**Background**

We are a start-up working with people whose steps have become short or who freeze in mid-walk, as in Parkinson's disease. We need a soft, powered hip exosuit: worn over ordinary clothes, it helps to swing each leg forward, with the wearer's own skeleton as the frame. The first units go home with trial users, who put them on with a helper. We will buy 20 suits a year.

**Goals**

- Help each hip forward with 11 N m, and 16 N m at peak, with the leg under the body.
- Keep up with a hip that swings at 210°/s, averaged over a stride from 15° back to 40° forward.
- Let the wearer sit down (90°) and spread or turn the legs freely.
- Run for two hours of walking on one charge.
- Leave both legs free to move whenever power is lost. One hand must be able to stop both sides.

**Constraints**

- Total mass is at most 2.7 kg, with at most 250 g on each thigh.
- Nothing at the waist stands more than 80 mm off the body.
- One size fits waists of 780 to 880 mm, and takes up 30 mm of difference in thigh girth.
- The wearer's hip joints are 180 mm apart, and about 180 mm below the waist line.
- It meets sweat, body heat and a light shower. The cloth must be washable, so everything electrical that water would harm has to come off with hand tools.
- Wear parts must be replaceable without taking the suit apart.
- Parts and labour should stay under €6,500 a suit.
- The maker is a small prototype workshop with a sewing bench. There is no budget for moulds or dies, and two people do all the assembly.

---

**Where the pull starts and ends**

The hip needs 11 N m, and nothing rigid may cross it. A cord in front of the hip, from waist to thigh, can only pull, so it cannot force the leg back or hold it apart. I put its lower end about 150 mm below the hip and its exit at the waist, in front of the body. Standing, the line passes 109 mm from the hip's axis. A pull of 110 N then gives 0.109 × 110 = 12.0 N m, and 150 N gives 16.3 N m. These two forces are my load cases.

The motors could ride on the lower back and pull through sheathed cables. Such a sheath turns about 2.5 rad round the waist, and at a friction of 0.1 the drum would have to pull e^0.25 = 1.28 times as hard. I put a winch on the front of each hip instead, turned 35° with the belt, so that the cord runs almost straight. The price is bulk in front: the winch's axis lies 33 mm from the belt's inner face, and the suspender clip reaches 38 mm further, 71 mm in all.

The cord pulls the belt down with up to 150 N a side. A belt alone would have to be very tight to resist that, so suspenders of 50 mm webbing take the pull from the winches' fronts to the shoulders.

**Ten to one in a waist-sized case**

The cord is 1.5 mm braided polyethylene, rated at 2.5 kN, on a drum 26 mm across the cord's centre. At 110 N the drum needs 110 × 0.013 = 1.43 N m. A flat 70 W motor gives 0.128 N m continuously and may exceed that for part of each stride, so about 10:1 is enough.

- A worm gear slides: with one start it locks without power, with several it still drags, and the leg must stay free.
- One spur pair with a 17-tooth pinion of module 0.5 needs a wheel of 172 teeth, 86 mm across. The case is 60 mm tall.
- Two spur stages, 17:43 and 12:48, give 10.1:1. Both have 15 mm centres, so motor and drum lie in line, and the case is 132 mm long, 60 tall and 54 deep.

With 90% through the gears, the motor must give 1.43 / 10.1 / 0.9 = 0.157 N m. The pull lasts about a third of each stride, so the rms is 0.157 / √3 = 0.091 N m, or about 0.11 with the rotor's starts and stops, inside the 0.128. There is no brake.

The gears are 42CrMo4, turned and hobbed. All are hardened but the idler wheel, which stays soft enough for its shaft's knurl to bite. The weak spot is the input gear, which runs on the motor's own bearings. Its tooth force is 157 / 4.25 / cos 20° = 39 N, 7.5 mm from the motor's face, where the maker allows 28 N at 10 mm. The cubic mean over a stride is 27 N, but the peak pull makes it 54 N, so this stays open. Either the motor's maker confirms these loads, or the gear gets a third bearing, which would lengthen the winch.

The drum is 7075 aluminium with a helical groove, and runs in two 8 × 16 × 5 bearings. Cord and well are 0.25 mm apart, so a slack cord cannot climb out of its groove. Drum and gears sit in three milled 6061 pieces located by dowels, because plastic would let the 15 mm centres creep.

The shells round them only tie the drive to belt and suspender. Moulding them would take four moulds, as the winches are handed. At an assumed €4,000 each, that adds €800 to each of 20 suits. Shells, covers, rear case and small fittings are therefore sintered in PA12, with 2 mm walls on the shells, and melted-in inserts where screws are undone.

**Holding on to the thigh**

The thigh narrows downward, so a laced cone that is pulled up tightens on it. The wrap's radius falls from 76 to 61 mm over 135 mm. Spacer mesh lies inside, and a low-stretch front panel carries the pull. The back panel slides beside the liner, with 17° between its lace stay and the front panel on each side. At the lower edge that is 18 mm a side, 36 in all.

The cord ends on a milled anchor, screwed to a sintered saddle. The pin stands 14 mm above the middle of the saddle's arch, so 150 N tips it with 2.1 N m. The arch reaches from 116 to 182 mm below the hip. Over those 66 mm the tipping becomes a pair of 32 N forces, one pressing the crown onto the thigh and the other the tails against the sewn yoke.

A small 220 N load cell sits in the cord's line. Bolted rigidly to the anchor, it would be bent as the leg rises. It hangs on a folded stainless toggle and a rod end, which swing in two directions, so the cell sees only the cord's pull. When the wearer sits, the drive stops winding at about 75°, and cord and cell lie down slack. A loose cloth sleeve keeps fingers and clothes off the cord.

**Power, and the way out of it**

Controller and battery ride at the lower back. Six 21700 cells give 22.2 V × 5 Ah = 111 Wh. In one row they would be 130 mm wide, and with screw posts beside them the case would overhang the flat of the belt's back. They lie staggered instead, which makes the case 43 mm deep with its lid. Each winch has its own servo drive, so one 8 mm lead carries supply and data to it, and a thin lead runs down each thigh to the sensor board. The sockets for winches, thighs and stop button have three sizes, so no plug fits a socket of another kind.

The stop is a latching mushroom button on the right hip. Its two contacts each hold one of two transistors in the battery's line. Pressing it, or pulling its plug, cuts both drives, and the drums run free.

**Building it, washing it, changing a cord**

The belt is 2 mm laminated cloth, cut by laser and sewn. Its two wings slide in tunnels on the back panel, and stops in slots end their travel at girths of 765 and 895 mm. The front flap only opens and closes it.

Each drive is built up on its bearing plate: bearings, drum, gears, motor, then electronics. It is laid into the rear shell and held by two screws before the front shell closes over it. Plates for winches and rear case are sewn to the cloth before those units are screwed on. Four M3 screws hold each winch, and four hold the rear case, all reached through holes in the cloth.

For a new cord, the sleeve's cuff pulls off and two screws free the cover under the drum. The knot goes in through that opening while the winch stays on the belt.

**Against the brief**

- Hip torque, leg under the body: met by calculation, 12.0 and 16.3 N m on the left and about 0.1 less on the right. At 15° back the lever is only 89 mm, and the rated pull gives 9.8 N m.
- Speed: to be tested. I expect 470 mm/s of cord at the rated pull on a flat battery. Over a stride's mean lever of 123 mm that is 219°/s.
- Sitting and free legs: met. The cord goes slack beyond 75°, and no link crosses the hip.
- Two hours: not shown yet. Full help takes 2 × 110 N × 0.45 m/s / 3 / 0.9 = 37 W, plus 14 W for motor heat and controller. Six 18650 cells of 3 Ah would last 67 Wh / 51 W = 1.3 h; the 21700 cells last 111 Wh / 51 W = 2.2 h. That is 9% to spare on an estimated draw, without the servo drives' losses or the cells' ageing. The draw is still to be tested, and if it proves higher, the pack needs cells of more capacity.
- Legs free without power: met in layout, with no brake and no locking gear. The drag of a dead motor is to be tested.
- One-hand stop of both sides: met.
- Mass: open. The model comes to 2.50 kg, of which the battery is 0.44 kg. The bases that guides and tapes still need add perhaps 0.05 kg, which makes about 2.55 kg. The remaining 0.15 kg must also cover the components on the boards, so the suit is to be weighed again with them. Each thigh should carry about 190 g, and perhaps 15 g more with its bases, to be weighed.
- Standing off the body: met, 71 mm, and 75 where the 4 mm hip pad lies under the clip's edge.
- Fit: met, 765 to 895 mm at the waist and 36 mm on the thigh.
- Sweat, body heat and shower: not met yet. The rear case has a gasket and a skirted lid, but varnish on the boards isn't in the model yet, and the winches' vents leave the motors open to air. Some vents face up and need a hood against rain. How warm motors and battery get against the body has to be worked out.
- Washing: met. Winches, rear case, load cells, sensor boards and stop button come off with hand tools.
- Wear parts: met for the cord, which changes in place, and for the six lace dials. A sewn-on dial would have to be unpicked, so each one lifts off a magnetic dock, and stands 5 mm taller for it. Missed for the hook and loop tapes and the lace guides, which are sewn on and have to be unpicked. They need bases that they screw or snap onto, whose hold has to be tested.
- Cost: not costed. Parts and the hours of the two people who assemble have to be priced before release. Sintered nylon instead of moulds, laser-cut cloth, and drive parts shared by both sides serve it.

The bases for guides and tapes, the vents' hoods and the boards' varnish aren't in the model that follows yet. They hold up its release, because your brief asks for wear parts that change without taking the suit apart, and for a suit that stands sweat and a light shower.

design.py (build123d, millimetres) builds the pieces and their assembly, and ends with product, the parts list, where each made piece names the folder of its shop programs. Its other words: bodies: what moves as one, the first standing still; joins: how the copies of a body hold; joints: a tree, each at 0 in the pose drawn; holds_by: the pair that keeps a setting, or hand, or load; couples: gears, screws, belts and cables; cables: drawn only; order: each copy with the way it comes from, and how far; show: about six seconds of the product at work; stands: false if it is held, hung or bolted down; mounted: what a wall, door or bench holds; slings: cloth or cord fast to two bodies; bends: pressed aside as the other moves; part_of: the larger machine; yearly: how many are made in a year; spec: the ratings, loads, sizes and flows of such a product; drives: what moves each axis. Part 1 of 4:

FILE: design.py
"""Soft hip flexion exosuit: two rope winches on a waist belt pull on laced thigh wraps."""

import functools
import math

from build123d import *


# ---- Wearer: the hips are the suit's joints
HIP_X, HIP_Z = 90, 960
HIP_RANGE = [-15, 90]  # a long stride back, to sitting
LEFT_STANCE, RIGHT_STANCE = 5.5, -1.5  # degrees by which each leg stands out
HIP_R, THIGH_L, THIGH_TAPER, MANNEQUIN_WALL, CLOTHES_T, LACED_IN = 88, 335, 6.5, 3, 2, 0.3
SHOULDER_X, SHIRT_TAIL, WAIST_JOINT, SHIRT_GAP = 168, 1112, 1160, 3
# z, half width, front, back, fullness, share of the belt's outline, flare at the sides
TORSO = [(980, 180, -97, 110, 3.2, 0, 0), (1015, 175, -104, 106, 2.8, 0.1, 6), (1050, 170, -116, 92, 2.4, 0.7, 20), (1072, 165, -124, 76, 2.3, 1, 17), (1115, 150, -124, 72, 2.3, 1, 0),
         (1250, 150, -124, 72, 2.3, 1, 0), (1295, 156, -127, 78, 2.4, 0.4, 0), (1350, 167, -128, 90, 2.5, 0, 0), (1410, 180, -117, 96, 2.7, 0, 0), (1460, 188, -89, 95, 2.9, 0, 0),
         (1498, 188, -64, 84, 2.9, 0, 0), (1526, 178, -47, 67, 2.8, 0, 0), (1542, 128, -35, 55, 2.4, 0, 0), (1559, 68, -30, 46, 2, 0, 0)]
# limbs: z, centre x, centre y, half width, half depth, tilt of the section
SHIRT_SLEEVE = [(1366, 216, 0, 47, 55, 14), (1420, 203, 0, 45, 57, 10), (1475, 187, 0, 48, 57, 4), (1508, 173, 0, 44, 50, 0), (1525, 162, 0, 36, 34, 0), (1531, 155, 0, 22, 16, 0)]
LEFT_ARM = [(790, 207, 8, 4, 10, 0), (815, 215, 8, 11, 32, 0), (858, 224, 10, 17, 42, 0), (905, 220, 18, 20, 29, 0), (970, 220, 26, 24, 30, 0), (1100, 220, 36, 31, 40, 0), (1220, 215, 26, 35, 42, 4), (1366, 216, 10, 38, 45, 14)]
RIGHT_ARM = [(790, 260, 8, 4, 10, 0), (815, 269, 8, 12, 32, 0), (858, 276, 10, 18, 42, 0), (905, 263, 18, 21, 29, 0), (990, 253, 26, 26, 30, 0), (1125, 242, 36, 31, 40, 0), (1240, 226, 26, 37, 42, 4), (1366, 216, 10, 38, 45, 14)]
LEFT_SHANK = [(185, 215, 12, 35, 38, 0), (245, 205, 12, 35, 40, 0), (343, 180, 14, 50, 53, 0), (438, 162, 14, 57, 60, 0), (532, 140, 2, 53, 56, 3)]
RIGHT_SHANK = [(185, 52, 12, 32, 38, 0), (245, 63, 12, 33, 40, 0), (338, 76, 14, 46, 53, 0), (433, 82, 14, 55, 60, 0), (528, 83, 2, 53, 56, 0)]
SHOE = [(-218, 14, 30), (-205, 34, 42), (-175, 47, 52), (-130, 51, 66), (-80, 46, 98), (-42, 43, 132), (-10, 42, 112), (30, 40, 112), (55, 30, 116), (66, 12, 108)]  # y from the ankle, half width, top
LEFT_ANKLE, RIGHT_ANKLE = [(80, 241, 12, 27, 27, 0), (130, 237, 12, 27, 27, 0), (185, 221, 12, 28, 30, 0)], [(80, 49, 12, 27, 27, 0), (130, 49, 12, 27, 27, 0), (185, 50, 12, 28, 30, 0)]
SOLE_T, SHOE_MOUTH, TOE_OUT = 24, 64, 7

# ---- Waist belt; s runs round its inner face from the middle of the front toward the wearer's left
BELT_T, BINDING_T, BINDING_W, TAPE_T, PAD_T = 2, 1, 9, 1, 4
BELT_FRONT, FRONT_HALF, BELLY_R, SEAT_L, SIDE_R = -127, 18, 60, 78, 80
WINCH_YAW = 35
BELT_TUCK = 10  # how far the inner end runs past the middle
BELT_TOP, BELT_ARCH, BELT_SIDE = 1221, 1107, 1113
BELT_LOW_EDGE = [(36, BELT_ARCH), (112, 1062), (172, BELT_SIDE)]  # s, z
# The flap only opens and shuts the belt. Its two wings slide in tunnels on the back panel, and a lace on each side draws them in
WING_END, BACK_EDGES = 355, [(272, 1080, 1240), (320, 1075, 1245)]  # s, bottom, top
# A tunnel is a lining on two welts. Two stops are sewn into it through slots in the wing's tail, which ends its travel at girths of 765 and 895
TUNNEL_SPAN, LINING_T, WELT_W, TUNNEL_PLAY, TAIL_STOP_SPAN, WING_IN, WING_OUT = (278, 335), 1, 10, 1, (281, 295), 23, 42
BELT_LACE_Z, WING_GUIDE_S, WING_GUIDE_RISE, BELT_DIAL_S = 1167, 235, 31, 305
FLAP_R, EDGE_R, TUNNEL_R = 20, 36, 3
PAD_SPAN, PAD_LOW, PAD_TOP = (124, 250), 1116, 1212  # over the pelvic crest, clear of the winch screws
STITCH_D, STITCH_PITCH, SEAM_W, SEAM_DEPTH, FLAP_SEAM = 1.5, 5, 0.8, 0.3, 38

# ---- Winch; z runs outward along the spool from the cord, y is up
WINCH_Z = 1140
SHELL_IN, SHELL_OUT = -48, 84
SHELL_D, SHELL_H, SHELL_RISE, SHELL_FACET, WALL = 54, 60, 2, 14, 2
NOSE_R, BARREL_R, BARREL_FROM, BARREL_BLEND, END_EDGE = 6, 17, 30, 12, 5
LIP_H, PRINT_GAP = 1.5, 0.2
VENT_Z, VENT_L, VENT_W, VENT_ANGLES = 55, 6, 2.4, [*range(16, 83, 11), *range(98, 132, 11), *range(205, 240, 11)]
HUMP_R, HUMP_H = 28, 3
COLLAR_L, COLLAR_D, COLLAR_DROP = 58, 48, 33
PLATE_W, PLATE_T, PLATE_Z, PLATE_Y = 76, 3, -12, 6
DAMPER_T, SPACER_H, SPACER_D = 1.2, 1, 6  # the screws tighten on the spacers, which leaves the damper squeezed by 17%
MOUNT_HOLES = [(z, y) for z in (-32, 8) for y in (-19, 23)]  # each insert has a wall of 2 all round
CLOSE_HOLES = [(-39, -18), (-39, 22)]
END_SCREW, STRAP_SCREWS = (69.5, -12.5), [(-31, 2), (26, -5)]
BOSS_D, STRAP_BOSS_H = 8, 1.5
FRAME_PAD_H, FRAME_PAD_L, BACKING_L, BACKING_T = 17, 24, 32, 3.5  # the drive's pad, and the thicker wall that carries it to the feet
LEAD_D, LEAD_Y, GROMMET_D, GROMMET_LIP, STOP_D, STOP_L = 8, 8, 11, 1.5, 12, 3

# ---- Drive inside the winch
CORD_D, CORD_HOLE, KNOT_D, KNOT_DEPTH = 1.5, 1.8, 4, 9
# The cord lies in a right-hand groove, and the well is too close round the drum for it to climb out. Either end has a hole for its knot, so one spool serves both sides.
CORD_R, DRUM_L, GROOVE_PITCH, GROOVE_DEPTH, GROOVE_FLOOR, GROOVE_ANGLE, KNOT_Z, COVER_GAP = 13, 18, 2, 1, 1.2, 30, 6, 0.25
MODULE, BACKLASH = 0.5, 0.04
INPUT_TEETH, WHEEL_TEETH, PINION_TEETH, GEAR_TEETH, SHIFT = 17, 43, 12, 48, 0.3  # 10.1 to 1, in grease; at the peak pull the flanks bear 610 and 940 MPa
SPOOL_BEARING, IDLER_BEARING = (8, 16, 5), (4, 9, 4)  # 688 and 684: bore, outside, width
SEAT_FIT = 0.01  # N7; the journals are ground to js5
SEAT_PLAY = 0.01  # H7 in spool case and gear case, which each slide over a bearing on its shaft; the cord always pulls one way, so the outer rings don't creep
SPOOL_HALF, CASE_W, CASE_TOP, CASE_DROP = 9.5, 32, 18.5, 20
BEARING_PLATE_T, GEAR_POCKET, GEAR_FLOOR, GEAR_WALL, LOBE_R = 6, 17, 5, 1.7, 3.75
GEAR_W, HUB_D, HUB_L, GEAR_SEAT_D, GEAR_GAP, PIN_D, PIN_L = 7, 12, 4.5, 7, 0.5, 2, 12
IDLER_D, WHEEL_W, WHEEL_BORE, INPUT_W, SLIP = 5, 4, 4.92, 5, 0.02
CASE_SCREWS, CASE_DOWELS, SPREADER_SCREWS = [(12, 14.5), (-12, 14.5)], [(16.8, -16), (-16.8, -16)], [(8, 8), (-8, -8)]
GEAR_SCREWS, GEAR_DOWELS = [(15.5, 20), (-17, -9)], [(-15.5, 20), (17, -9)]
FRAME_HALF, FRAME_DROP, FRAME_HOLES = 21, 19.5, (-3, 5)
MOTOR_D, MOTOR_L, MOTOR_SHAFT_D, MOTOR_PILOT_D, MOTOR_PILOT_L, MOTOR_PCD = 42.8, 26.7, 4, 16, 1.5, 22  # 45 flat motor face: three M3 on 22
# The spool cover comes out through the collar: a new cord takes its two screws, with the winch left on the belt.
COVER_D, COVER_FLOOR, COVER_LIP, COVER_SCREWS, BEAD_R, BEAD_DROP = 35, 3, 7, [(4, -12.5), (-4, -12.5)], 19, 39
EYELET_X, EYELET_DROP, EYELET_D, EYELET_L, EYELET_BORE, TRUMPET_R = 11, 42, 9, 6, 3, 8
STANDOFF_L, BOARD_T, ENCODER_BOARD_T, SPREADER_T = 33, 1.6, 1, 4.76
# An aluminium carrier holds the encoder's magnet 1.5 clear of the steel rotor, which leaves the chip 55 mT of the 35 to 70 that it needs.
MAGNET_D, MAGNET_T, MAGNET_SEAT, MAGNET_SUNK, CARRIER_D, CARRIER_BORE, CARRIER_FLOOR, CARRIER_SPIGOT = 6, 2.5, 6.06, 1.5, 9, 4, 1.5, 1.4
INDEX_D, INDEX_L, INDEX_DEPTH, REED_D, REED_L, REED_SUNK, GLUE_GAP = 3, 6, 7.5, 2.7, 10, 2.8, 0.1  # a magnet in the drum, under the groove, passes a reed sensor once a turn
SERVO_W, SERVO_H, SERVO_T, SERVO_SCREWS = 30, 35, 11.5, [(-12, 16.5), (12, -12.5)]
SUPPLY_PLUG, PHASE_PLUG, PHASE_PITCH, SIGNAL_PLUG, ENCODER_PLUG = (18, 9.5), (-18, -7), 3.5, (-17.5, 11), (-14, 10)
SUPPLY_PINS, PIN_HOLE = (-4.5, 0.5), 1.9  # XT30 and MR30 power pins
BATTERY_VOLTS, PEAK_AMPS = 22.2, 7  # to each winch
LANE_X, LANE_Y, WIRE_PITCH, TIE_W, TIE_T = 22.5, 13.4, 1.7, 2.5, 0.8  # where the wires pass the rotor
SHAFT_CHAMFER = 0.3
M3_CLEAR, M3_CORE, M3_SINK, M3_HEAD_ROOM, INSERT_D, INSERT_L, DOWEL_D, DOWEL_DEPTH = 3.4, 2.5, 6.72, 6, 4, 4, 3, 5

# ---- Suspenders
WEB_W, WEB_T, WIRE_D, LEATHER_W, LEATHER_T, TAB_L, RING_L = 50, 1.5, 3, 48, 1.5, 36, 9
CLIP_Z, CLIP_BAR_Y = 12, 40  # on the winch
FRONT_STRAP = [(-42, -9), (4, -6), (27, -17), (39, -1), (22, 15), (-42, 13)]
STRAP_PATCH_W, STRAP_PATCH_H, STRAP_PATCH_T, STRAP_PATCH_TURNS = 16, 20, 1, (0, -37)
# straight, then the skew of a bend's line, its angle and its radius: from the ring over the shoulder
SUSPENDER_BENDS = [(61, 46, 51, 150), (43, -26, 22, 80), (9, -34, 34, 40), (27, -5, 59, 45), (46.5, -20.3, 38.2, 70)]
SUSPENDER_LEAN, SLIDE_AT, SLIDE_L, SLIDE_PINCH, SUSPENDER_END = -2, 22, 15, 0.3, 52
JUNCTION_Y, JUNCTION_T, JUNCTION = 99, 2, [(30, 1365), (70, 1415), (70, 1446)]
BACK_STRAP_TOP, BACK_STRAP_LOW, BACK_STRAP_JOG, BACK_STRAP_R = 1402, 1195, 13, 60

# ---- Thigh wraps; places are (degrees round the thigh from its front, depth below the hip)
WRAP_TOP, WRAP_LOW, THIGH_R = 165, 300, 76  # the thigh's radius at the wrap's top
LINER_T, FRONT_T, PANEL_T = 2, 3, 1.5
ARCH_HALF, ARCH_TOP, FRONT_HALF_ANGLE = 52, 100, 64
LINER_HALF = 30  # under the arch; the wrap's back slides in beside it, so that the laces can take up 46
YOKE_TOP, YOKE_PEAK, YOKE_LOW, YOKE_SIDE = 133, 14, 184, 203
STAY_AT, STAY_HALF = 92, 11
OUTER_DIAL, INNER_DIAL, BUCKLES = (50, 184), (-41, 272), [(48, 227), (48, 272)]
FRONT_GUIDES, STAY_GUIDES = [(-53, 181), (-52, 226)], (181, 232, 284)
DIAL_D, DIAL_FOOT_D, DIAL_NECK_D, LACE_D, LACE_H = 30, 37, 24, 0.8, 2.6
GUIDE_FOOT_D, GUIDE_D, GUIDE_POST_D, LACE_ROOM, SHUT_HALF = 26, 18, 10, 2.6, 35
BUCKLE_D, DOCK_H, SPIGOT_D, PUCK_POST_D, PUCK_LACE_H, PUCK_TOP = 26, 3.5, 16, 16, 5.8, 11
PULL_STRAP_W, PULL_STRAP_L, PULL_STRAP_T, PULL_STRAP_Z = 10, 32, 1, 8  # joins the two pucks
FRONT_SEAMS, YOKE_SEAMS, STAY_SEAMS = [((2, 196), (2, 296)), ((10, 190), (30, 216))], [((16, 141), (41, 161))], [((8, 168), (8, 297))]  # and their mirror images
SENSOR_AT, PATCH_W, PATCH_H, PATCH_R = 241, 52, 38, 15
SENSOR_W, SENSOR_H, SENSOR_RISE, SENSOR_LID_T, SENSOR_SCREWS = 36, 26, 10, 1.5, [(x, y) for x in (-13.5, 13.5) for y in (-8, 8)]
SENSOR_WALL, SENSOR_BOARD_Z, SENSOR_BOARD_T, SENSOR_PLUG_X, SENSOR_LEAD_D, LEAD_GRIP, CELL_WIRE_D = 1.5, 3, 1, 8.5, 3.5, 0.4, 1.2
INLINE_PLUG, LEAD_CLIPS = (-34, 226), [(-15, 192), (16, 189)]
WIRE_LANE_W, WIRE_LANE_END = 14, 191  # the yoke isn't sewn down over this lane, and the load cell's plug is pushed through it
ANCHOR_AT, ANCHOR_W, ANCHOR_L, ANCHOR_T, ANCHOR_SCREWS, ANCHOR_INSERT_L = 145, 34, 17, 2.5, [(-9, 1), (9, 1)], 5
ANCHOR_R, ANCHOR_SHOULDER, ANCHOR_NOTCH = 2.5, 9, 5
# The saddle is the whole glossy arch. The cord's pull tips its crown onto the thigh and its two tails against the yoke
SADDLE_TOP, SADDLE_LOW, SADDLE_HALF, SADDLE_H, SADDLE_SLOT = 116, 182, 49, 1, 3
SADDLE_STITCHES = [*YOKE_SEAMS[0], (27, 161), (27, 179), (8, 179), (8, 163)]
# The load cell hangs on a universal joint: a toggle swings in the anchor's fork, and a rod end swings sideways in the toggle. So it lies in line with the cord
PIVOT_Y, PIVOT_RISE, FORK_W, FORK_GAP, FORK_R, FORK_CHAMFER = -5, 10, 12, 6.6, 3.5, 2  # the folded toggle has 0.6 of end play in the gap
TOGGLE_L, TOGGLE_W, TOGGLE_T, TOGGLE_EYE_D, TOGGLE_HOLE, BUSH_D, LINK_LEAN = 8, 6, 1.52, 9, 3.1, 5, 45
FORK_PIN_D, FORK_PIN_L, FORK_PIN_PLAY, CIRCLIP_GROOVE, CIRCLIP_D, CIRCLIP_T = 2.96, 14, 0.2, 2.3, 6, 0.6  # clevis pin 3 h11, and its DIN 6799 clip
ROD_END_D, ROD_END_W, ROD_BALL_D, ROD_BALL_W, ROD_END_L, CELL_AT = 10, 3.5, 6.5, 5, 12, 7.5
CELL_W, CELL_L, CELL_T, CELL_THREAD = 16.5, 19, 6.7, 5  # miniature S-beam load cell with M3 ends
BALL_R, BALL_AT, COVER_T, COVER_TOP, SHIELD_TIP = 7.5, 5, 1.5, 9, 2.5
EYE_D, EYE_HEAD_D, EYE_L, EYE_STUD, EYE_AT, EYE_MOUTH = 7, 11, 11, 4.5, 5, 3
BUFFER_T = 4
FLANGE_SEWN_T, SEAT_R = 1.2, 76  # the sewn feet of dials, buckles and guides, and the radius of their undersides

# ---- Cord sleeve: distance from the collar, sway, half width, half depth, height of the gathers
# Each cuff is cut a fifth smaller than the bead that it is stretched over, and pulls off by hand.
SLEEVE_T, GATHER_PITCH = 0.5, 17
SLEEVE = [(0, 0, 19.2, 19.2, 0), (10, 0, 19.4, 19.2, 0), (28, 1, 19, 17, 2), (48, -3, 19.5, 15.5, 2.5), (72, -2, 15, 13, 2.5), (102, -3, 16, 11, 2.5), (132, 1, 13.5, 10, 2.4), (160, 2, 12, 8.5, 2.3),
          (186, -3, 12, 8, 2.1), (210, 2, 10, 7.5, 1.8), (230, 1, 9, 8, 0.8), (244, 0, 8, 7.8, 0), (257, 0, 7.7, 7.7, 0)]

# ---- Rear case with controller and battery; y is down, z runs away from the back
# The lid and the sockets are sealed; switch, charge socket and drain face the ground.
REAR_Z, REAR_W, REAR_H, REAR_D, REAR_RIM, DIVIDER_Y, LID_T = 1160, 134, 144, 39, 3, 16, 3
LUG_X, LUG_OUT, LUG_D, LUG_H = 20, 3, 10, 10  # two more screws hold the lid's upper edge down against the battery's cushion
LID_HOLE, SKIRT_GAP = 3.6, 0.3  # ISO 273 coarse, and as much room in the skirt: lid and case are sintered, and their far screws are 180 apart
GASKET_T, GASKET_W, SEAL_T, SEAL_LIP, SEAL_LOW, DRAIN_D = 1.5, 3, 2, 1.5, 6, 3  # the lid squeezes the gasket by 33%
CONTROL_W, CONTROL_H, CONTROL_Y, CONTROL_Z, CONTROL_HOLES = 110, 50, 42.5, 6, [(x, y) for x in (-32, 32) for y in (-21, 21)]
WINCH_SOCKET, THIGH_SOCKET, STOP_SOCKET = (8.5, 12), (-6, 9), (-19, 7)  # y on the board, diameter: three sizes, so that no plug fits a socket of another kind
BATTERY_PLUG, SWITCH_X, SWITCH_Z, SWITCH_CUT = (20, -12), -18, 15, (19.2, 12.9)
JACK_X, JACK_Z, JACK_D, JACK_L = 22, 16.2, 8, 13  # 5.5 x 2.1 panel socket for the charger
PACK_CELL_D, PACK_CELLS, PACK_PITCH, PACK_RISE, PACK_L, PACK_Y, CUSHION_T = 21.6, 6, 18, 12, 76, -31.7, 6  # the lid squeezes the cushion by 27%, at which its foam presses with 20 kPa

# ---- Stop button on the right hip, just behind the winch, where the hand falls on it
BUTTON_S, BUTTON_Z, BUTTON_OUT, BUTTON_D, BUTTON_L, MUSHROOM_D, BUTTON_STROKE = 204, 1156, 17, 16, 24, 29, 3  # for a 16 mm panel hole
SHELF_W, SHELF_T, HOLDER_W, HOLDER_H = 26, 3, 35, 38
# Its lead is clipped to the wing, and crosses to the back panel in a loop that is still slack when the wing meets its stops: s, z, out
STOP_CLIP_S, STOP_CLIP_H, STOP_LEAD_DIP, STOP_LEAD_LOOP = 240, 7, [(221, 1113, 16), (239, 1133, 12)], [(245, 1200, 12.5), (264, 1228, 15), (282, 1203, 15), (281, 1163, 15), (297, 1141, 17)]

# ---- Worked out
GEAR_CENTRES = MODULE * (INPUT_TEETH + WHEEL_TEETH) / 2
PLATE_FACE = SPOOL_HALF + BEARING_PLATE_T
GEAR_Z = PLATE_FACE + GEAR_GAP
WHEEL_Z = PLATE_FACE + GEAR_POCKET - GEAR_GAP - WHEEL_W
MOTOR_Z = PLATE_FACE + GEAR_POCKET + GEAR_FLOOR
SPREADER_Z = -PLATE_FACE - SPREADER_T
DRIVE_BOARD_Z = SPREADER_Z - SERVO_T - BOARD_T
ENCODER_Z = MOTOR_Z + STANDOFF_L
INPUT_BORE = MOTOR_SHAFT_D + SLIP  # for retaining compound: a press fit would overload the motor's bearings
ROOT_D = 2 * CORD_R - CORD_D
DRUM_D = ROOT_D + 2 * GROOVE_DEPTH
DRUM_CHAMFER = GROOVE_DEPTH + 0.2
WELL_D = 2 * (CORD_R + COVER_GAP) + CORD_D
MOTOR_HOLES = [(MOTOR_PCD / 2 * math.cos(math.radians(a)), MOTOR_PCD / 2 * math.sin(math.radians(a))) for a in (30, 150, 270)]
STANDOFFS = [GEAR_SCREWS[0], GEAR_DOWELS[0]]
SHELL_HALF = SHELL_D / 2
STRAP_X = SHELL_HALF + STRAP_BOSS_H
HANDS = (1, -1)  # left, right
BOTTOM = (Align.CENTER, Align.CENTER, Align.MIN)
TOP = (Align.CENTER, Align.CENTER, Align.MAX)


def sin(degrees):
    return math.sin(math.radians(degrees))


def cos(degrees):
    return math.cos(math.radians(degrees))


def tan(degrees):
    return math.tan(math.radians(degrees))


# ======== Cloth: flat patterns, and how they lie on the body

SEAT_S = FRONT_HALF + BELLY_R * math.radians(WINCH_YAW)
BACK_HALF = FRONT_HALF + BELLY_R * sin(WINCH_YAW) + SEAT_L * cos(WINCH_YAW) - SIDE_R * sin(WINCH_YAW)
BACK_S = SEAT_S + SEAT_L + SIDE_R * math.radians(180 - WINCH_YAW) + BACK_HALF
OVERLAP = BELT_T + 2 * TAPE_T
STEP_R = BELLY_R + OVERLAP / (1 - cos(WINCH_YAW))
# straight, then a turn and its radius: from the front, round the waist, and out over the inner end
BELT_COURSE = [(FRONT_HALF, WINCH_YAW, BELLY_R), (SEAT_L, 180 - WINCH_YAW, SIDE_R), (2 * BACK_HALF, 180 - WINCH_YAW, SIDE_R), (SEAT_L, WINCH_YAW, STEP_R),
               (2 * FRONT_HALF - (STEP_R - BELLY_R) * sin(WINCH_YAW), WINCH_YAW, BELLY_R + OVERLAP)]
BELT_END = sum(run + radius * math.radians(turn) for run, turn, radius in BELT_COURSE) - 2


def round_waist(u, out=0):
    """The place and heading after a length u of a layer that lies so far outside the belt's inner face."""
    at, heading = Vector(0, BELT_FRONT - out), 0
    for run, turn, radius in BELT_COURSE:
        if u <= run:
            break
        swing = min(turn, math.degrees((u - run) / (radius + out)))
        at += Vector(run + (radius + out) * sin(swing), (radius + out) * (1 - cos(swing))).rotate(Axis.Z, heading)
        u, heading = u - run - (radius + out) * math.radians(swing), heading + swing
    return at + Vector(u, 0).rotate(Axis.Z, heading), heading


def belt_length(s, out):
    """The length that such a layer needs to reach s."""
    return s + out * math.radians(round_waist(s)[1])


def belt_plane(s, z, out):
    at, heading = round_waist(s)
    return Plane(at + Vector(0, 0, z), x_dir=(cos(heading), sin(heading), 0), z_dir=(sin(heading), -cos(heading), 0)).offset(out)


def cut_out(blank, pattern, lay, thickness):
    """What a flat pattern leaves of a curved blank; lay(point, w) gives a point's place, w above the layer's middle."""
    for wire in (pattern.outer_wire(), *pattern.inner_wires()):
        knife = []
        for edge in wire.edges():
            count = max(8, round(edge.length / 4))
            rails = [Edge.make_spline([lay(edge @ (k / count), w) for k in range(count + 1)], parameters=list(range(count + 1))) for w in (-thickness / 2 - 0.4, thickness / 2 + 0.4)]
            knife.append(Face.make_surface_from_curves(*rails))
        blank = min(blank.split(Shell(knife), keep=Keep.ALL), key=lambda solid: abs(solid.volume - pattern.area * thickness))
    return blank


def belt_point(middle, point, w):
    """The place of a point of a flat pattern, w above its layer's middle."""
    at, heading = round_waist(point.X, middle)
    return at + Vector(w * sin(heading), -w * cos(heading), point.Y)


def on_belt(pattern, out, thickness):
    """A flat pattern laid round the waist."""
    with BuildPart() as blank:
        with BuildSketch(Plane.XY.offset(HIP_Z)):
            with BuildLine():
                ends = []
                for side in (out, out + thickness):
                    u = start = -BELT_TUCK - 2
                    for run, turn, radius in BELT_COURSE if pattern.bounding_box().max.X > BACK_S else BELT_COURSE[:3]:
                        bend = max(u, 0) + run
                        Line(round_waist(u, side)[0], round_waist(bend, side)[0])
                        u = bend + (radius + side) * math.radians(turn)
                        ThreePointArc(*(round_waist(v, side)[0] for v in (bend, (bend + u) / 2, u)))
                    ends.append([round_waist(v, side)[0] for v in (start, u)])
                for inner, outer in zip(*ends):
                    Line(inner, outer)
            make_face()
        extrude(amount=BACK_EDGES[-1][2] + 10 - HIP_Z, dir=(0, 0, 1))
    return cut_out(blank.solid(), pattern, functools.partial(belt_point, out + thickness / 2), thickness)


def thigh_radius(depth):
    return THIGH_R - (depth - WRAP_TOP) * tan(THIGH_TAPER)


def wrap_plane(angle, depth, out):
    """The tangent plane of a wrap, with y up the thigh and z outward."""
    normal = Vector(sin(angle) * cos(THIGH_TAPER), -cos(angle) * cos(THIGH_TAPER), -sin(THIGH_TAPER))
    return Plane((thigh_radius(depth) * sin(angle), -thigh_radius(depth) * cos(angle), -depth), x_dir=(cos(angle), sin(angle), 0), z_dir=normal).offset(out)


def slant(depth, out):
    """How far a layer's point lies from the tip of its cone."""
    return (thigh_radius(depth) + out * cos(THIGH_TAPER)) / sin(THIGH_TAPER)


def unrolled(out, thickness):
    """Turns (angle, depth) on the thigh into a point of that layer's flat pattern, which is centred on the tip of its cone."""
    return lambda angle, depth: Vector(0, slant(depth, out + thickness / 2)).rotate(Axis.Z, -angle * sin(THIGH_TAPER))


def thigh_cone(out, thickness=None):
    """A layer round the thigh, open behind; without a thickness, all that lies under it."""
    with BuildPart() as cone:
        with BuildSketch(Plane.YZ):
            inner, outer = ([Plane.YZ.to_local_coords(wrap_plane(180, depth, w).origin) for depth in (ARCH_TOP - 10, WRAP_LOW + 10)] for w in (out, out + (thickness or -20)))
            Polygon(*inner, *outer[::-1], align=None)
        revolve(axis=Axis.Z, revolution_arc=340)
    return cone.solid().rotate(Axis.Z, 10)


def thigh_point(middle, point, w):
    """The place of a point of a flat pattern, w above its layer's middle."""
    depth = WRAP_TOP + (slant(WRAP_TOP, middle) - point.length) * cos(THIGH_TAPER)
    return wrap_plane(math.degrees(math.atan2(point.X, point.Y)) / sin(THIGH_TAPER), depth, middle + w).origin


def on_thigh(pattern, out, thickness):
    """A flat pattern laid round the thigh."""
    return cut_out(thigh_cone(out, thickness), pattern, functools.partial(thigh_point, out + thickness / 2), thickness)


def curl(skew, angle, radius):
    """The move along webbing's middle through a bend whose line is skewed; y is along the strap, and a positive angle bends it away from +z."""
    line, reach = Vector(cos(skew), sin(skew)), math.copysign(radius + WEB_T / 2, angle)
    return Pos(0, 0, -reach) * Location((0, 0, 0), line, -angle) * Pos(0, 0, reach) * Pos(line * reach * math.radians(angle) * tan(skew))


def flowing(rows, count):
    """Rows at even steps, on curves that pass through the given ones and never overshoot them."""
    steps = [math.hypot(b[0] - a[0], max(abs(v - u) for u, v in zip(a[1:], b[1:]))) for a, b in zip(rows, rows[1:])]
    rates = [[(v - u) / h for u, v in zip(a, b)] for a, b, h in zip(rows, rows[1:], steps)]
    slopes = [rates[0], *([2 * p * q / (p + q) if p * q > 0 else 0 for p, q in zip(a, b)] for a, b in zip(rates, rates[1:])), rates[-1]]
    out = []
    for i in range(count):
        s, k = i * sum(steps) / (count - 1), 0
        while k < len(steps) - 1 and s > steps[k]:
            s, k = s - steps[k], k + 1
        t, h = s / steps[k], steps[k]
        out.append([(1 + 2 * t) * (1 - t) ** 2 * a + t * (1 - t) ** 2 * h * p + t * t * (3 - 2 * t) * b + t * t * (t - 1) * h * q for a, b, p, q in zip(rows[k], rows[k + 1], slopes[k], slopes[k + 1])])
    return out


def oval(width, depth, fullness, angle):
    """A point of a full oval, in the direction that the angle has on a circle."""
    reach = (abs(sin(angle)) ** fullness + abs(cos(angle)) ** fullness) ** (-1 / fullness)
    return Vector(width * reach * sin(angle), -depth * reach * cos(angle))


def closed(points):
    return Face(Wire([Edge.make_spline(points, periodic=True, parameters=list(range(len(points) + 1)))]))



NECK_Y, SLEEVE_Y, SEAT_BALL_R = 4, 10, 100
SEAT_PLACE = Location((0, 6, HIP_Z + 2), (0, 0, 90))


def torso_section(z, half, front, back, fullness, share, flare, inset=0):
    points = []
    for k in range(11):
        waist = round_waist(belt_length(BACK_S, -SHIRT_GAP - inset) * k / 10, -SHIRT_GAP - inset)[0]
        waist += Vector(flare * (waist.X / 147) ** 8, 0)
        free = oval(half - inset, (back - front) / 2 - inset, fullness, 18 * k) + Vector(0, (back + front) / 2)
        points.append(free + (waist - free) * share + Vector(0, 0, z))
    return closed(points + [Vector(-p.X, p.Y, p.Z) for p in points[-2:0:-1]])


def limb(rows, side=1):
    with BuildPart() as part:
        loft([closed([Vector(side * x, y, z) + oval(width, depth, 2, a).rotate(Axis.Y, -side * tilt) for a in range(0, 360, 30)]) for z, x, y, width, depth, tilt in flowing(rows, 16)])
    return part.part


@functools.cache
def trunk_skin():
    with BuildPart() as skin:
        loft([torso_section(*row) for row in flowing(TORSO, 44)])
    return skin.part


def make_neck():
    with BuildPart() as neck:
        with BuildSketch(Plane.XZ.offset(-NECK_Y)):
            with BuildLine():
                Polyline((62, 1618), (0, 1618), (0, 1505), (70, 1505), (70, 1545))
                ThreePointArc((70, 1545), (62, 1585), (62, 1618))
            make_face()
        revolve(axis=Axis((0, NECK_Y, 0), (0, 0, 1)))
    return neck.part


def make_torso():
    neck = make_neck()
    with BuildPart() as torso:
        add(trunk_skin())
        split(bisect_by=Plane.XY.offset(WAIST_JOINT))
        for side in (1, -1):
            split(bisect_by=Plane((side * SHOULDER_X, 0, 0), z_dir=(-side, 0, 0)))
        add(neck, mode=Mode.SUBTRACT)
    return torso.part


@functools.cache
def make_waist():
    thighs, pads = [place * thigh_body(0) for place in THIGHS], [place * make_hip_pad() for place in PADS] + [place * make_tunnel_lining() for place in TUNNELS]
    girth = [round_waist(belt_length(BACK_S, LACED_IN) * k / 30, LACED_IN)[0] + Vector(0, 0, WAIST_JOINT - 40) for k in range(31)]
    with BuildPart() as waist:
        add(trunk_skin())
        split(bisect_by=Plane.XY.offset(SHIRT_TAIL))
        split(bisect_by=Plane.XY.offset(WAIST_JOINT), keep=Keep.BOTTOM)
        extrude(closed(girth + [Vector(-p.X, p.Y, p.Z) for p in girth[-2:0:-1]]), amount=40, dir=(0, 0, 1))  # the shirt, gathered under the belt
        with Locations((0, 22, SHIRT_TAIL)):
            Box(2 * HIP_X + 20, 30, SHIRT_TAIL - HIP_Z - 60, align=TOP)  # the sockets of the hips
        add(thighs + pads, mode=Mode.SUBTRACT)
    return waist.part


def make_shirt_tail():
    thighs = [place * thigh_body(0) for place in THIGHS]
    with BuildPart() as tail:
        add(trunk_skin())
        split(bisect_by=Plane.XY.offset(SHIRT_TAIL), keep=Keep.BOTTOM)
        loft([torso_section(z + CLOTHES_T, *row, inset=CLOTHES_T + 0.7) for z, *row in flowing(TORSO, 44)[:12]], mode=Mode.SUBTRACT)
        add(thighs, mode=Mode.SUBTRACT)
        with Locations(SEAT_PLACE):
            Sphere(SEAT_BALL_R, mode=Mode.SUBTRACT)
    return tail.part


def make_seat():
    thighs, waist = [place * thigh_body(0) for place in THIGHS], make_waist()
    with BuildPart() as seat:
        with Locations(SEAT_PLACE):
            Sphere(SEAT_BALL_R)
            Sphere(SEAT_BALL_R - CLOTHES_T, mode=Mode.SUBTRACT)
        add([*thighs, waist], mode=Mode.SUBTRACT)
    return seat.part


def make_shirt_sleeve():
    body = limb(SHIRT_SLEEVE)
    with BuildPart() as sleeve:
        add(body)
        split(bisect_by=Plane.YZ.offset(SHOULDER_X))
    return sleeve.part


@functools.cache
def thigh_body(inset):
    hip, knee = HIP_R - inset, thigh_radius(THIGH_L) + LACED_IN - inset
    with BuildPart() as thigh:
        with BuildSketch(Plane.YZ):
            with BuildLine():
                RadiusArc((0, hip), (hip, 0), hip)
                FilletPolyline((hip, 0), (hip, (hip - knee) / tan(THIGH_TAPER) - THIGH_L), (knee, -THIGH_L), radius=500)
                Polyline((knee, -THIGH_L), (0, -THIGH_L), (0, hip))
            make_face()
        revolve(axis=Axis.Z)
    return thigh.part


def make_thigh():
    skin, room = thigh_body(0), thigh_body(MANNEQUIN_WALL)
    with BuildPart() as thigh:
        add(skin)
        add(room, mode=Mode.SUBTRACT)
    return thigh.part


def make_shank(rows, stance, side):
    knee = (HIP_Z - THIGH_L * cos(stance), HIP_X + THIGH_L * sin(stance), 0, thigh_radius(THIGH_L), thigh_radius(THIGH_L), stance)
    return limb([*rows, knee], side)


def make_shoe():
    with BuildPart() as shoe:
        loft([closed([Vector(p.X, y, SOLE_T + p.Y) for p in (oval(half, top - SOLE_T, 2.4, a) for a in range(0, 360, 30))]) for y, half, top in flowing(SHOE, 22)])
        split(bisect_by=Plane.XY.offset(SOLE_T + 1))
        with Locations((0, 0, LEFT_ANKLE[0][0])):
            Cylinder(SHOE_MOUTH / 2, SHOE_MOUTH, align=BOTTOM, mode=Mode.SUBTRACT)
    return shoe.part


def make_sole():
    with BuildPart() as sole:
        with BuildSketch():
            side = [(half + 6, y) for y, half, top in SHOE[1:-1]]
            add(closed([(0, SHOE[0][0] - 8), *side, (0, SHOE[-1][0] + 8), *((-x, y) for x, y in side[::-1])]))
        extrude(amount=SOLE_T + 1, dir=(0, 0, 1))
    return sole.part


THIGHS = [Location((HIP_X, 0, HIP_Z), (0, -LEFT_STANCE, 0)), Location((-HIP_X, 0, HIP_Z), (0, RIGHT_STANCE, 0))]
FEET = [Location((LEFT_ANKLE[0][1], LEFT_ANKLE[0][2], 0), (0, 0, TOE_OUT)), Location((-RIGHT_ANKLE[0][1], RIGHT_ANKLE[0][2], 0), (0, 0, TOE_OUT / 2))]


# ======== Waist belt

EXIT_S = SEAT_S + SEAT_L / 2 - PLATE_Z
SEAT = belt_plane(EXIT_S, WINCH_Z, BELT_T + PLATE_T + SPACER_H + SHELL_HALF)
WINCHES = [Plane(SEAT.origin, x_dir=-SEAT.z_dir, z_dir=SEAT.x_dir).location,
           Plane((-SEAT.origin.X, SEAT.origin.Y, WINCH_Z), x_dir=(-sin(WINCH_YAW), -cos(WINCH_YAW), 0), z_dir=(-cos(WINCH_YAW), sin(WINCH_YAW), 0)).location]
BACK_OUT = BELT_T + BINDING_T
REAR_PLATE = belt_plane(BACK_S, REAR_Z, BACK_OUT + BELT_T).location
REAR = REAR_PLATE * Pos(0, 0, PLATE_T) * Rot(0, 0, 180)
REAR_SCREWS = [(x * (REAR_W / 2 - 6), y * (REAR_H / 2 - 6)) for x in (-1, 1) for y in (-1, 1)]
PADS = [Location(), Location((0, 0, PAD_LOW + PAD_TOP), (0, 180, 0))]
TUNNELS = [Location(), Location((0, 0, 2 * BELT_LACE_Z), (0, 180, 0))]
WELT_RISE = BELT_TOP - BELT_LACE_Z + TUNNEL_PLAY + WELT_W / 2
FLAP_S = sum(run + radius * math.radians(turn) for run, turn, radius in BELT_COURSE[:-1]) + BELT_COURSE[-1][0] - FRONT_HALF  # where the flap passes the middle
TAPE_L, TAPE_SPAN = SEAT_S - 6, (BELT_ARCH + BINDING_W, BELT_TOP - BINDING_W)


def along_belt(s, hand, out):
    return belt_length(s if hand > 0 else 2 * BACK_S - s, out)


def wing_outline(hand, out):
    """A wing in the flat, for the layer whose middle lies so far out; the right one ends in the flap."""
    front, tail = belt_length(-BELT_TUCK if hand > 0 else BELT_END, out), along_belt(WING_END, hand, out)
    corners = [(front, BELT_ARCH), *((along_belt(s, hand, out), z) for s, z in BELT_LOW_EDGE), (tail, BELT_SIDE), (tail, BELT_TOP), (front, BELT_TOP)]
    with BuildSketch() as outline:
        Polygon(*corners[::hand], align=None)
        fillet(outline.vertices().sort_by(Axis.X)[2:-2], EDGE_R)
        ends = outline.vertices().sort_by(Axis.X)
        fillet(ends[:2] + ends[-2:], FLAP_R)
    return outline.face()


def belt_back_outline(out):
    rows = [(along_belt(s, hand, out), low, top) for hand in HANDS for s, low, top in BACK_EDGES[::hand]]
    with BuildSketch() as outline:
        Polygon(*((u, low) for u, low, top in rows), *((u, top) for u, low, top in rows[::-1]), align=None)
        fillet(outline.vertices(), FLAP_R)
    return outline.face()


def with_screw_holes(outline, places):
    with BuildSketch() as pattern:
        add(outline)
        with Locations(places):
            Circle(BOSS_D / 2, mode=Mode.SUBTRACT)  # the driver reaches the plate's screws through these
    return pattern.face()


def wing_pattern(hand):
    middle = BELT_T / 2
    cloth = with_screw_holes(wing_outline(hand, middle), [(along_belt(EXIT_S + z, hand, middle), WINCH_Z + y) for z, y in MOUNT_HOLES])
    start, end = sorted(along_belt(s, hand, middle) for s in (TAIL_STOP_SPAN[0] - WING_IN, TAIL_STOP_SPAN[1] + WING_OUT))
    with BuildSketch() as pattern:
        add(cloth)
        with Locations([((start + end) / 2, BELT_LACE_Z + way * WING_GUIDE_RISE) for way in (1, -1)]):
            RectangleRounded(end - start, WELT_W + TUNNEL_PLAY, TUNNEL_R, mode=Mode.SUBTRACT)  # for the tail stops
    return pattern.face()


def belt_back_pattern():
    middle = BACK_OUT + BELT_T / 2
    return with_screw_holes(belt_back_outline(middle), [(belt_length(BACK_S + x, middle), REAR_Z + y) for x, y in REAR_SCREWS])


def binding_of(outline, start):
    with BuildSketch() as pattern:
        add(outline)
        offset(amount=-BINDING_W, mode=Mode.SUBTRACT)
        split(bisect_by=Plane.YZ.offset(start))
    return pattern.face()


def wing_binding_pattern(hand):
    middle = BELT_T + BINDING_T / 2  # none lies under the flap, or round the right wing's tail under the back panel
    return binding_of(wing_outline(hand, middle), SEAT_S + 2 if hand > 0 else along_belt(WING_END - FLAP_R - 2, hand, middle))


def back_binding_pattern():
    middle = BACK_OUT + BELT_T + BINDING_T / 2
    return binding_of(belt_back_outline(middle), belt_length(BACK_S, middle))  # one half


def patch_pattern(start, end, low, top, radius):
    with BuildSketch() as pattern:
        with Locations(((start + end) / 2, (low + top) / 2)):
            RectangleRounded(end - start, top - low, radius)
    return pattern.face()


def hook_pattern():
    return patch_pattern(0, TAPE_L, *TAPE_SPAN, 12)  # its hooks catch in the loop tape that lies on it


def loop_pattern():
    start = belt_length(FLAP_S, -TAPE_T / 2)
    return patch_pattern(start, start + TAPE_L, *TAPE_SPAN, 12)  # inside the flap


def pad_pattern():
    return patch_pattern(*PAD_SPAN, PAD_LOW, PAD_TOP, 14)


def tunnel_pattern(span, height, middle):
    """A piece of the left tunnel, level with the wing's middle."""
    return patch_pattern(*(belt_length(s, middle) for s in span), BELT_LACE_Z - height / 2, BELT_LACE_Z + height / 2, TUNNEL_R)


def lining_pattern():
    return tunnel_pattern(TUNNEL_SPAN, 2 * WELT_RISE + WELT_W, -LINING_T / 2)


def welt_pattern():
    return tunnel_pattern(TUNNEL_SPAN, WELT_W, BACK_OUT / 2)


def tail_stop_pattern():
    return tunnel_pattern(TAIL_STOP_SPAN, WELT_W, BACK_OUT / 2)


def make_left_wing():
    return on_belt(wing_pattern(1), 0, BELT_T)


def make_right_wing():
    cloth = on_belt(wing_pattern(-1), 0, BELT_T)
    with BuildPart() as wing:
        add(cloth)
        with Locations(belt_plane(FLAP_S - FLAP_SEAM, sum(TAPE_SPAN) / 2, BELT_T)):
            Box(SEAM_W, TAPE_SPAN[1] - TAPE_SPAN[0], 2 * SEAM_DEPTH, mode=Mode.SUBTRACT)
    return wing.part


def make_belt_back():
    return on_belt(belt_back_pattern(), BACK_OUT, BELT_T)


def make_left_binding():
    return on_belt(wing_binding_pattern(1), BELT_T, BINDING_T)


def make_right_binding():
    return on_belt(wing_binding_pattern(-1), BELT_T, BINDING_T)


def make_back_binding():
    return on_belt(back_binding_pattern(), BACK_OUT + BELT_T, BINDING_T)


def make_hook_tape():
    return on_belt(hook_pattern(), BELT_T, TAPE_T)


def make_loop_tape():
    return on_belt(loop_pattern(), -TAPE_T, TAPE_T)


def make_hip_pad():
    return on_belt(pad_pattern(), -PAD_T, PAD_T)


def make_tunnel_lining():
    return on_belt(lining_pattern(), -LINING_T, LINING_T)


def make_tunnel_welt():
    return on_belt(welt_pattern(), 0, BACK_OUT)


def make_tail_stop():
    return on_belt(tail_stop_pattern(), 0, BACK_OUT)


# ======== Thigh wrap

STAY_OUT, PANEL_OUT, YOKE_OUT = LINER_T + PANEL_T, LINER_T + FRONT_T, LINER_T + FRONT_T + PANEL_T


def band_pattern(half, out, thickness):
    """A piece of the wrap's cone."""
    flat = unrolled(out, thickness)
    with BuildSketch() as pattern:
        with BuildLine():
            for depth in (WRAP_TOP, WRAP_LOW):
                ThreePointArc(flat(-half, depth), flat(0, depth), flat(half, depth))
            for side in (-half, half):
                Line(flat(side, WRAP_TOP), flat(side, WRAP_LOW))
        make_face()
    return pattern.face()


def arch_pattern(half, crown, low, out, thickness):
    """An arch over the wrap's top, with a narrower tail that runs down into the wrap."""
    flat, step = unrolled(out, thickness), WRAP_TOP - 1
    with BuildSketch() as pattern:
        with BuildLine():
            ThreePointArc(flat(-half, step), flat(0, crown), flat(half, step))
            ThreePointArc(*(flat(a, low) for a in (-LINER_HALF, 0, LINER_HALF)))
            for side in (-1, 1):
                Polyline(flat(side * half, step), flat(side * LINER_HALF, step), flat(side * LINER_HALF, low))
        make_face()
    return pattern.face()


def liner_pattern():
    return arch_pattern(ARCH_HALF, ARCH_TOP, WRAP_LOW, 0, LINER_T)


def back_pattern():
    return band_pattern(180 - ARCH_HALF - 1, 0, LINER_T)


def stay_pattern():
    return band_pattern(STAY_HALF, LINER_T, PANEL_T)


def front_pattern():
    flat = unrolled(LINER_T, FRONT_T)
    with BuildSketch() as pattern:  # notched for the saddle's tails
        with BuildLine():
            ThreePointArc(*(flat(a, WRAP_LOW) for a in (-FRONT_HALF_ANGLE, 0, FRONT_HALF_ANGLE)))
            for side in (-1, 1):
                corner, step = side * FRONT_HALF_ANGLE, side * (LINER_HALF + 1)
                Polyline(flat(corner, WRAP_LOW), flat(corner, WRAP_TOP), flat(step, WRAP_TOP), flat(step, SADDLE_LOW + 1))
            ThreePointArc(*(flat(a, SADDLE_LOW + 1) for a in (-LINER_HALF - 1, 0, LINER_HALF + 1)))
        make_face()
        with Locations(flat(0, WIRE_LANE_END)):
            RectangleRounded(WIRE_LANE_W, WIRE_LANE_END - WRAP_TOP, 3, align=(Align.CENTER, Align.MIN), mode=Mode.SUBTRACT)
    return pattern.face()


def seam_ends(seams, out, thickness):
    """The ends of each row of stitches, in the flat of that layer."""
    flat = unrolled(out, thickness)
    return [[flat(side * angle, depth) for angle, depth in seam] for seam in seams for side in (-1, 1)]


def yoke_pattern():
    flat = unrolled(PANEL_OUT, PANEL_T)
    with BuildSketch() as pattern:
        with BuildLine():
            for side in (-1, 1):
                Polyline(flat(side * YOKE_PEAK, YOKE_TOP + 1), flat(side * (ARCH_HALF - 4), WRAP_TOP - 3), flat(side * FRONT_HALF_ANGLE, WRAP_TOP), flat(side * FRONT_HALF_ANGLE, YOKE_SIDE))
            ThreePointArc(flat(-YOKE_PEAK, YOKE_TOP + 1), flat(0, YOKE_TOP - 1), flat(YOKE_PEAK, YOKE_TOP + 1))
            ThreePointArc(flat(-FRONT_HALF_ANGLE, YOKE_SIDE), flat(0, YOKE_LOW), flat(FRONT_HALF_ANGLE, YOKE_SIDE))
        make_face()
        with Locations(flat(0, ANCHOR_AT) - Vector(0, ANCHOR_L / 2 + 0.5)):
            RectangleRounded(ANCHOR_W + 1, 2 * ANCHOR_L, ANCHOR_R, align=(Align.CENTER, Align.MIN), mode=Mode.SUBTRACT)
        fillet(pattern.vertices().group_by(Axis.Y)[-1], 2)
    return pattern.face()


def seam_pattern(start, end):
    with BuildSketch() as pattern:
        SlotCenterPoint((start + end) / 2, end, SEAM_W)
    return pattern.face()

def make_mesh_liner():
    return on_thigh(liner_pattern(), 0, LINER_T)


def make_wrap_back():
    return on_thigh(back_pattern(), 0, LINER_T)


def seamed(pattern, out, thickness, seams):
    """A panel laid round the thigh, with the furrows that its stitches draw."""
    cloth, layer = on_thigh(pattern, out, thickness), (out + thickness - SEAM_DEPTH, 2 * SEAM_DEPTH)
    furrows = [on_thigh(seam_pattern(*ends), *layer) for ends in seam_ends(seams, *layer)]
    with BuildPart() as panel:
        add(cloth)
        add(furrows, mode=Mode.SUBTRACT)
    return panel.part


def make_wrap_front():
    return seamed(front_pattern(), LINER_T, FRONT_T, FRONT_SEAMS)


def make_lace_stay():
    return seamed(stay_pattern(), LINER_T, PANEL_T, STAY_SEAMS)


def make_yoke():
    return seamed(yoke_pattern(), PANEL_OUT, PANEL_T, YOKE_SEAMS)


def stitches(width, height, radius, inset=2.5):
    """Places for stitch holes along the rim of a rounded flange."""
    with BuildSketch() as rim:
        RectangleRounded(width - 2 * inset, height - 2 * inset, max(radius - inset, 1))
    line = rim.wire()
    count = 2 * round(line.length / STITCH_PITCH / 2)
    return [line @ (k / count) for k in range(count)]


def sewn_foot(outline, radius=SEAT_R, thickness=FLANGE_SEWN_T):
    """A flange whose top follows the thigh; its underside is still to be cut with thigh_under, and then touches z = 0."""
    with BuildPart() as foot:
        extrude(outline, amount=12, both=True)
        add(Pos(0, 0, thickness) * thigh_under(radius + thickness), mode=Mode.INTERSECT)
    return foot.part


def disc(diameter):
    with BuildSketch() as outline:
        Circle(diameter / 2)
    return outline.sketch


def rounded(width, height, radius, y=0):
    with BuildSketch() as outline:
        with Locations((0, y)):
            RectangleRounded(width, height, radius)
    return outline.sketch


def thigh_under(radius=SEAT_R):
    """What a sewn foot's underside lies on."""
    return Solid.make_cylinder(radius, 100, Plane((0, -50, -radius), x_dir=(0, 0, -1), z_dir=(0, 1, 0)))


def lace_channel(outside, post, low):
    """The room round a post for the lace, shut on the +x side so that the lace stays captive."""
    with BuildPart() as channel:
        with BuildSketch(Plane.XY.offset(low)):
            Circle(outside / 2 + 1)
            Polygon((0, 0), *((outside, side * outside * tan(SHUT_HALF)) for side in (-1, 1)), align=None, mode=Mode.SUBTRACT)
            Circle(post / 2 + LACE_ROOM)
            Circle(post / 2, mode=Mode.SUBTRACT)
        extrude(amount=LACE_ROOM)
    return channel.part


def make_lace_guide():
    foot, channel, top = sewn_foot(disc(GUIDE_FOOT_D)), lace_channel(GUIDE_D, GUIDE_POST_D, LACE_H - LACE_ROOM / 2), LACE_H + LACE_ROOM / 2 + COVER_T
    with BuildPart() as guide:
        Cylinder(GUIDE_D / 2, 2 * top)
        fillet(guide.edges().sort_by(Axis.Z)[-1], 1)
        add(foot)
        add([channel, thigh_under()], mode=Mode.SUBTRACT)
        with PolarLocations((GUIDE_FOOT_D + GUIDE_D) / 4, 12):
            Cylinder(STITCH_D / 2, 2 * top, mode=Mode.SUBTRACT)
    return guide.part


def make_dial_knob():
    with BuildPart() as knob:
        Cylinder(DIAL_D / 2, 8, align=BOTTOM)
        fillet(knob.edges().sort_by(Axis.Z)[-1], 3.5)
        with PolarLocations(DIAL_D / 2 + 0.6, 18):
            Cylinder(1.4, 8, align=BOTTOM, mode=Mode.SUBTRACT)
        Cylinder(3.05, 4.1, align=BOTTOM, mode=Mode.SUBTRACT)
        with Locations((0, 0, 8)):
            Torus(7, 0.7, mode=Mode.SUBTRACT)
    return knob.part


def make_buckle_dock():
    foot = sewn_foot(disc(DIAL_FOOT_D))
    with BuildPart() as dock:  # its socket takes the lace's pull, and a magnet keeps the puck in it
        add(foot)
        Cylinder(BUCKLE_D / 2 + 2.5, 2 * DOCK_H)
        with BuildSketch(Plane.XY.offset(DOCK_H)):
            Circle(BUCKLE_D / 2 + 2.5)
            Circle(BUCKLE_D / 2 + 0.5, mode=Mode.SUBTRACT)
            split(bisect_by=Plane.YZ)
        extrude(amount=2.5)
        with Locations((0, 0, FLANGE_SEWN_T)):
            Cylinder(SPIGOT_D / 2 + 0.05, DOCK_H, align=BOTTOM, mode=Mode.SUBTRACT)
            with GridLocations(0, DIAL_FOOT_D - 3, 1, 2):
                Cylinder(1.2, 1.6)  # rivet heads
        add(thigh_under(), mode=Mode.SUBTRACT)
    return dock.part


def puck(diameter):
    with BuildPart() as part:
        with Locations((0, 0, FLANGE_SEWN_T)):
            Cylinder(SPIGOT_D / 2, DOCK_H - FLANGE_SEWN_T, align=BOTTOM)
        with Locations((0, 0, DOCK_H)):
            Cylinder(diameter / 2, PUCK_TOP - DOCK_H, align=BOTTOM)
    return part.part


def make_buckle_puck():
    body, channel = puck(BUCKLE_D), lace_channel(BUCKLE_D, PUCK_POST_D, PUCK_LACE_H - LACE_ROOM / 2)
    with BuildPart() as part:  # it comes away with the lace in it
        add(body)
        fillet(part.edges().sort_by(Axis.Z)[-1], 2)
        add(channel, mode=Mode.SUBTRACT)
        with Locations((0, 0, PULL_STRAP_Z)):
            Box(PULL_STRAP_W + 2 * PRINT_GAP, 2 * BUCKLE_D, PULL_STRAP_T, align=BOTTOM, mode=Mode.SUBTRACT)
    return part.part


def buckle_strap_pattern():
    return rounded(PULL_STRAP_W, PULL_STRAP_L, 1).face()


def make_buckle_strap():
    return flat_piece(buckle_strap_pattern(), PULL_STRAP_T)


def make_dial_puck():
    body = puck(DIAL_NECK_D)
    with BuildPart() as part:
        add(body)
        with Locations((0, 0, PUCK_TOP)):
            Cylinder(3, 4, align=BOTTOM)
    return part.part


SENSOR_TOP = SENSOR_RISE - SENSOR_LID_T
SENSOR_LEAD_Z = SENSOR_BOARD_Z + SENSOR_BOARD_T + 2.1
SENSOR_LEADS, LEAD_SLOT = (2.6, -2.6), SENSOR_LEAD_D - LEAD_GRIP  # slot and lid clamp each lead


def make_sensor_case():
    seat = thigh_radius(SENSOR_AT) + PANEL_OUT + 1
    foot, rim = sewn_foot(rounded(PATCH_W, PATCH_H, PATCH_R), seat, SENSOR_WALL), stitches(PATCH_W, PATCH_H, PATCH_R)
    with BuildPart() as case:
        add(foot)
        extrude(rounded(SENSOR_W, SENSOR_H, 4.5), amount=SENSOR_TOP, both=True)
        extrude(Pos(-SENSOR_W / 2, 0) * rounded(8, 11, 2), amount=SENSOR_TOP - 2, both=True)  # the tab at its inner end
        extrude(Pos(0, 0, 1.2) * rounded(SENSOR_W - 2 * SENSOR_WALL, SENSOR_H - 2 * SENSOR_WALL, 3), amount=SENSOR_TOP, mode=Mode.SUBTRACT)
        with Locations(SENSOR_SCREWS):
            Cylinder(3.3, SENSOR_BOARD_Z, align=BOTTOM)
            Cylinder(1.5, 2 * SENSOR_BOARD_Z, mode=Mode.SUBTRACT)
        add(thigh_under(seat), mode=Mode.SUBTRACT)
        with Locations(rim):
            Cylinder(STITCH_D / 2, 20, mode=Mode.SUBTRACT)
        with BuildSketch(Plane.YZ.offset(SENSOR_W / 2)):
            for y in SENSOR_LEADS:
                SlotCenterPoint((y, SENSOR_RISE), (y, SENSOR_LEAD_Z), LEAD_SLOT)
        extrude(amount=-SENSOR_WALL, mode=Mode.SUBTRACT)
    return case.part


def make_sensor_lid():
    with BuildPart() as lid:
        extrude(Pos(0, 0, SENSOR_TOP) * rounded(SENSOR_W, SENSOR_H, 4.5), amount=SENSOR_LID_T)
        chamfer(lid.faces().sort_by(Axis.Z)[-1].edges(), 0.6)
        with Locations([((SENSOR_W - SENSOR_WALL) / 2, y, SENSOR_TOP) for y in SENSOR_LEADS]):
            Box(SENSOR_WALL, LEAD_SLOT - 2 * PRINT_GAP, SENSOR_TOP - SENSOR_LEAD_Z - LEAD_SLOT / 2, align=TOP)
        with Locations([(x, y, SENSOR_BOARD_Z + SENSOR_BOARD_T) for x, y in SENSOR_SCREWS]):
            Cylinder(2.3, SENSOR_TOP - SENSOR_BOARD_Z - SENSOR_BOARD_T, align=BOTTOM)
            Cylinder(1.2, SENSOR_RISE, align=BOTTOM, mode=Mode.SUBTRACT)
    return lid.part


def sensor_outline():
    return rounded(SENSOR_W - 2 * SENSOR_WALL - 0.6, SENSOR_H - 2 * SENSOR_WALL - 0.6, 3).face()


def make_sensor_board():
    outline = sensor_outline()
    with BuildPart() as board:
        extrude(outline, amount=SENSOR_BOARD_T)
        with Locations(SENSOR_SCREWS):
            Hole(1.1)
    return board.part


ANCHOR = wrap_plane(0, ANCHOR_AT, YOKE_OUT).location


def anchor_outline():
    side = [(ANCHOR_W / 2, -ANCHOR_L / 2), (ANCHOR_W / 2, ANCHOR_L / 2), (ANCHOR_NOTCH, ANCHOR_L / 2)]
    with BuildSketch() as outline:
        Polygon(*side, (0, ANCHOR_L / 2 - ANCHOR_NOTCH), *((-x, y) for x, y in side[::-1]), align=None)
        fillet(outline.vertices().filter_by(lambda v: v.Y < 0 or abs(v.X) < ANCHOR_W / 4), ANCHOR_R)
        top = outline.vertices().group_by(Axis.Y)[-1].sort_by(Axis.X)
        fillet([top[0], top[-1]], ANCHOR_SHOULDER)
    return outline.face()


def saddle_stitches():
    """The places of the saddle's stitch holes, as the anchor sees them."""
    flat, places = unrolled(LINER_T, FRONT_T), SADDLE_STITCHES[:1]
    for start, end in zip(SADDLE_STITCHES, SADDLE_STITCHES[1:]):
        count = round((flat(*end) - flat(*start)).length / STITCH_PITCH)
        places += [[a + (b - a) * (n + 1) / count for a, b in zip(start, end)] for n in range(count)]
    return [ANCHOR.inverse() * wrap_plane(side * angle, depth, LINER_T).location for angle, depth in places for side in (-1, 1)]


def make_anchor_saddle():
    pattern, outline = arch_pattern(SADDLE_HALF, SADDLE_TOP, SADDLE_LOW, LINER_T, FRONT_T), anchor_outline()
    arch, under = (ANCHOR.inverse() * solid for solid in (on_thigh(pattern, LINER_T, FRONT_T), thigh_cone(LINER_T + FRONT_T / 2)))
    with BuildPart() as saddle:
        extrude(Pos(0, 0, SADDLE_H) * outline, amount=12, dir=(0, 0, -1))
        add(under, mode=Mode.SUBTRACT)
        add(arch)
        with Locations([(x, y, SADDLE_H) for x, y in ANCHOR_SCREWS]):
            Hole(INSERT_D / 2)
        with Locations((0, 0, SADDLE_H)):
            Box(SADDLE_SLOT, ANCHOR_L, 2, align=TOP, mode=Mode.SUBTRACT)  # the wire's way, open once the anchor is off
        with BuildSketch():
            for width, start in ((SADDLE_SLOT, PIVOT_Y), (WIRE_LANE_W, -ANCHOR_L / 2 - 1)):
                with Locations((0, start)):
                    RectangleRounded(width, SADDLE_LOW - ANCHOR_AT, 0.4 * width, align=(Align.CENTER, Align.MAX))
        extrude(amount=12, both=True, mode=Mode.SUBTRACT)
        with Locations(saddle_stitches()):
            Cylinder(STITCH_D / 2, 3 * FRONT_T, mode=Mode.SUBTRACT)
    return saddle.part


FORK_H = PIVOT_RISE + FORK_R


def make_anchor():
    outline = anchor_outline()
    with BuildPart() as anchor:
        with Locations((0, PIVOT_Y)):
            Box(FORK_W, 2 * FORK_R, FORK_H, align=BOTTOM)
            chamfer(anchor.faces().sort_by(Axis.Z)[-1].edges().filter_by(Axis.X), FORK_CHAMFER)
            Box(FORK_GAP, ANCHOR_L, FORK_H, align=BOTTOM, mode=Mode.SUBTRACT)
        extrude(outline, amount=ANCHOR_T, dir=(0, 0, 1))
        with Locations(ANCHOR_SCREWS):
            Hole(M3_CLEAR / 2)
        with Locations(Location((0, PIVOT_Y, PIVOT_RISE), (0, 90, 0))):
            Hole(DOWEL_D / 2)
    return anchor.part


TOGGLE_GAP = BUSH_D + SLIP


def toggle_blank(between):
    """Two eyes so far apart, and the neck that joins them."""
    with BuildSketch() as blank:
        Rectangle(TOGGLE_W, between)
        with GridLocations(0, between, 1, 2):
            Circle(TOGGLE_EYE_D / 2)
        fillet(blank.edges().filter_by(GeomType.LINE).vertices(), 1)
    return blank.face()
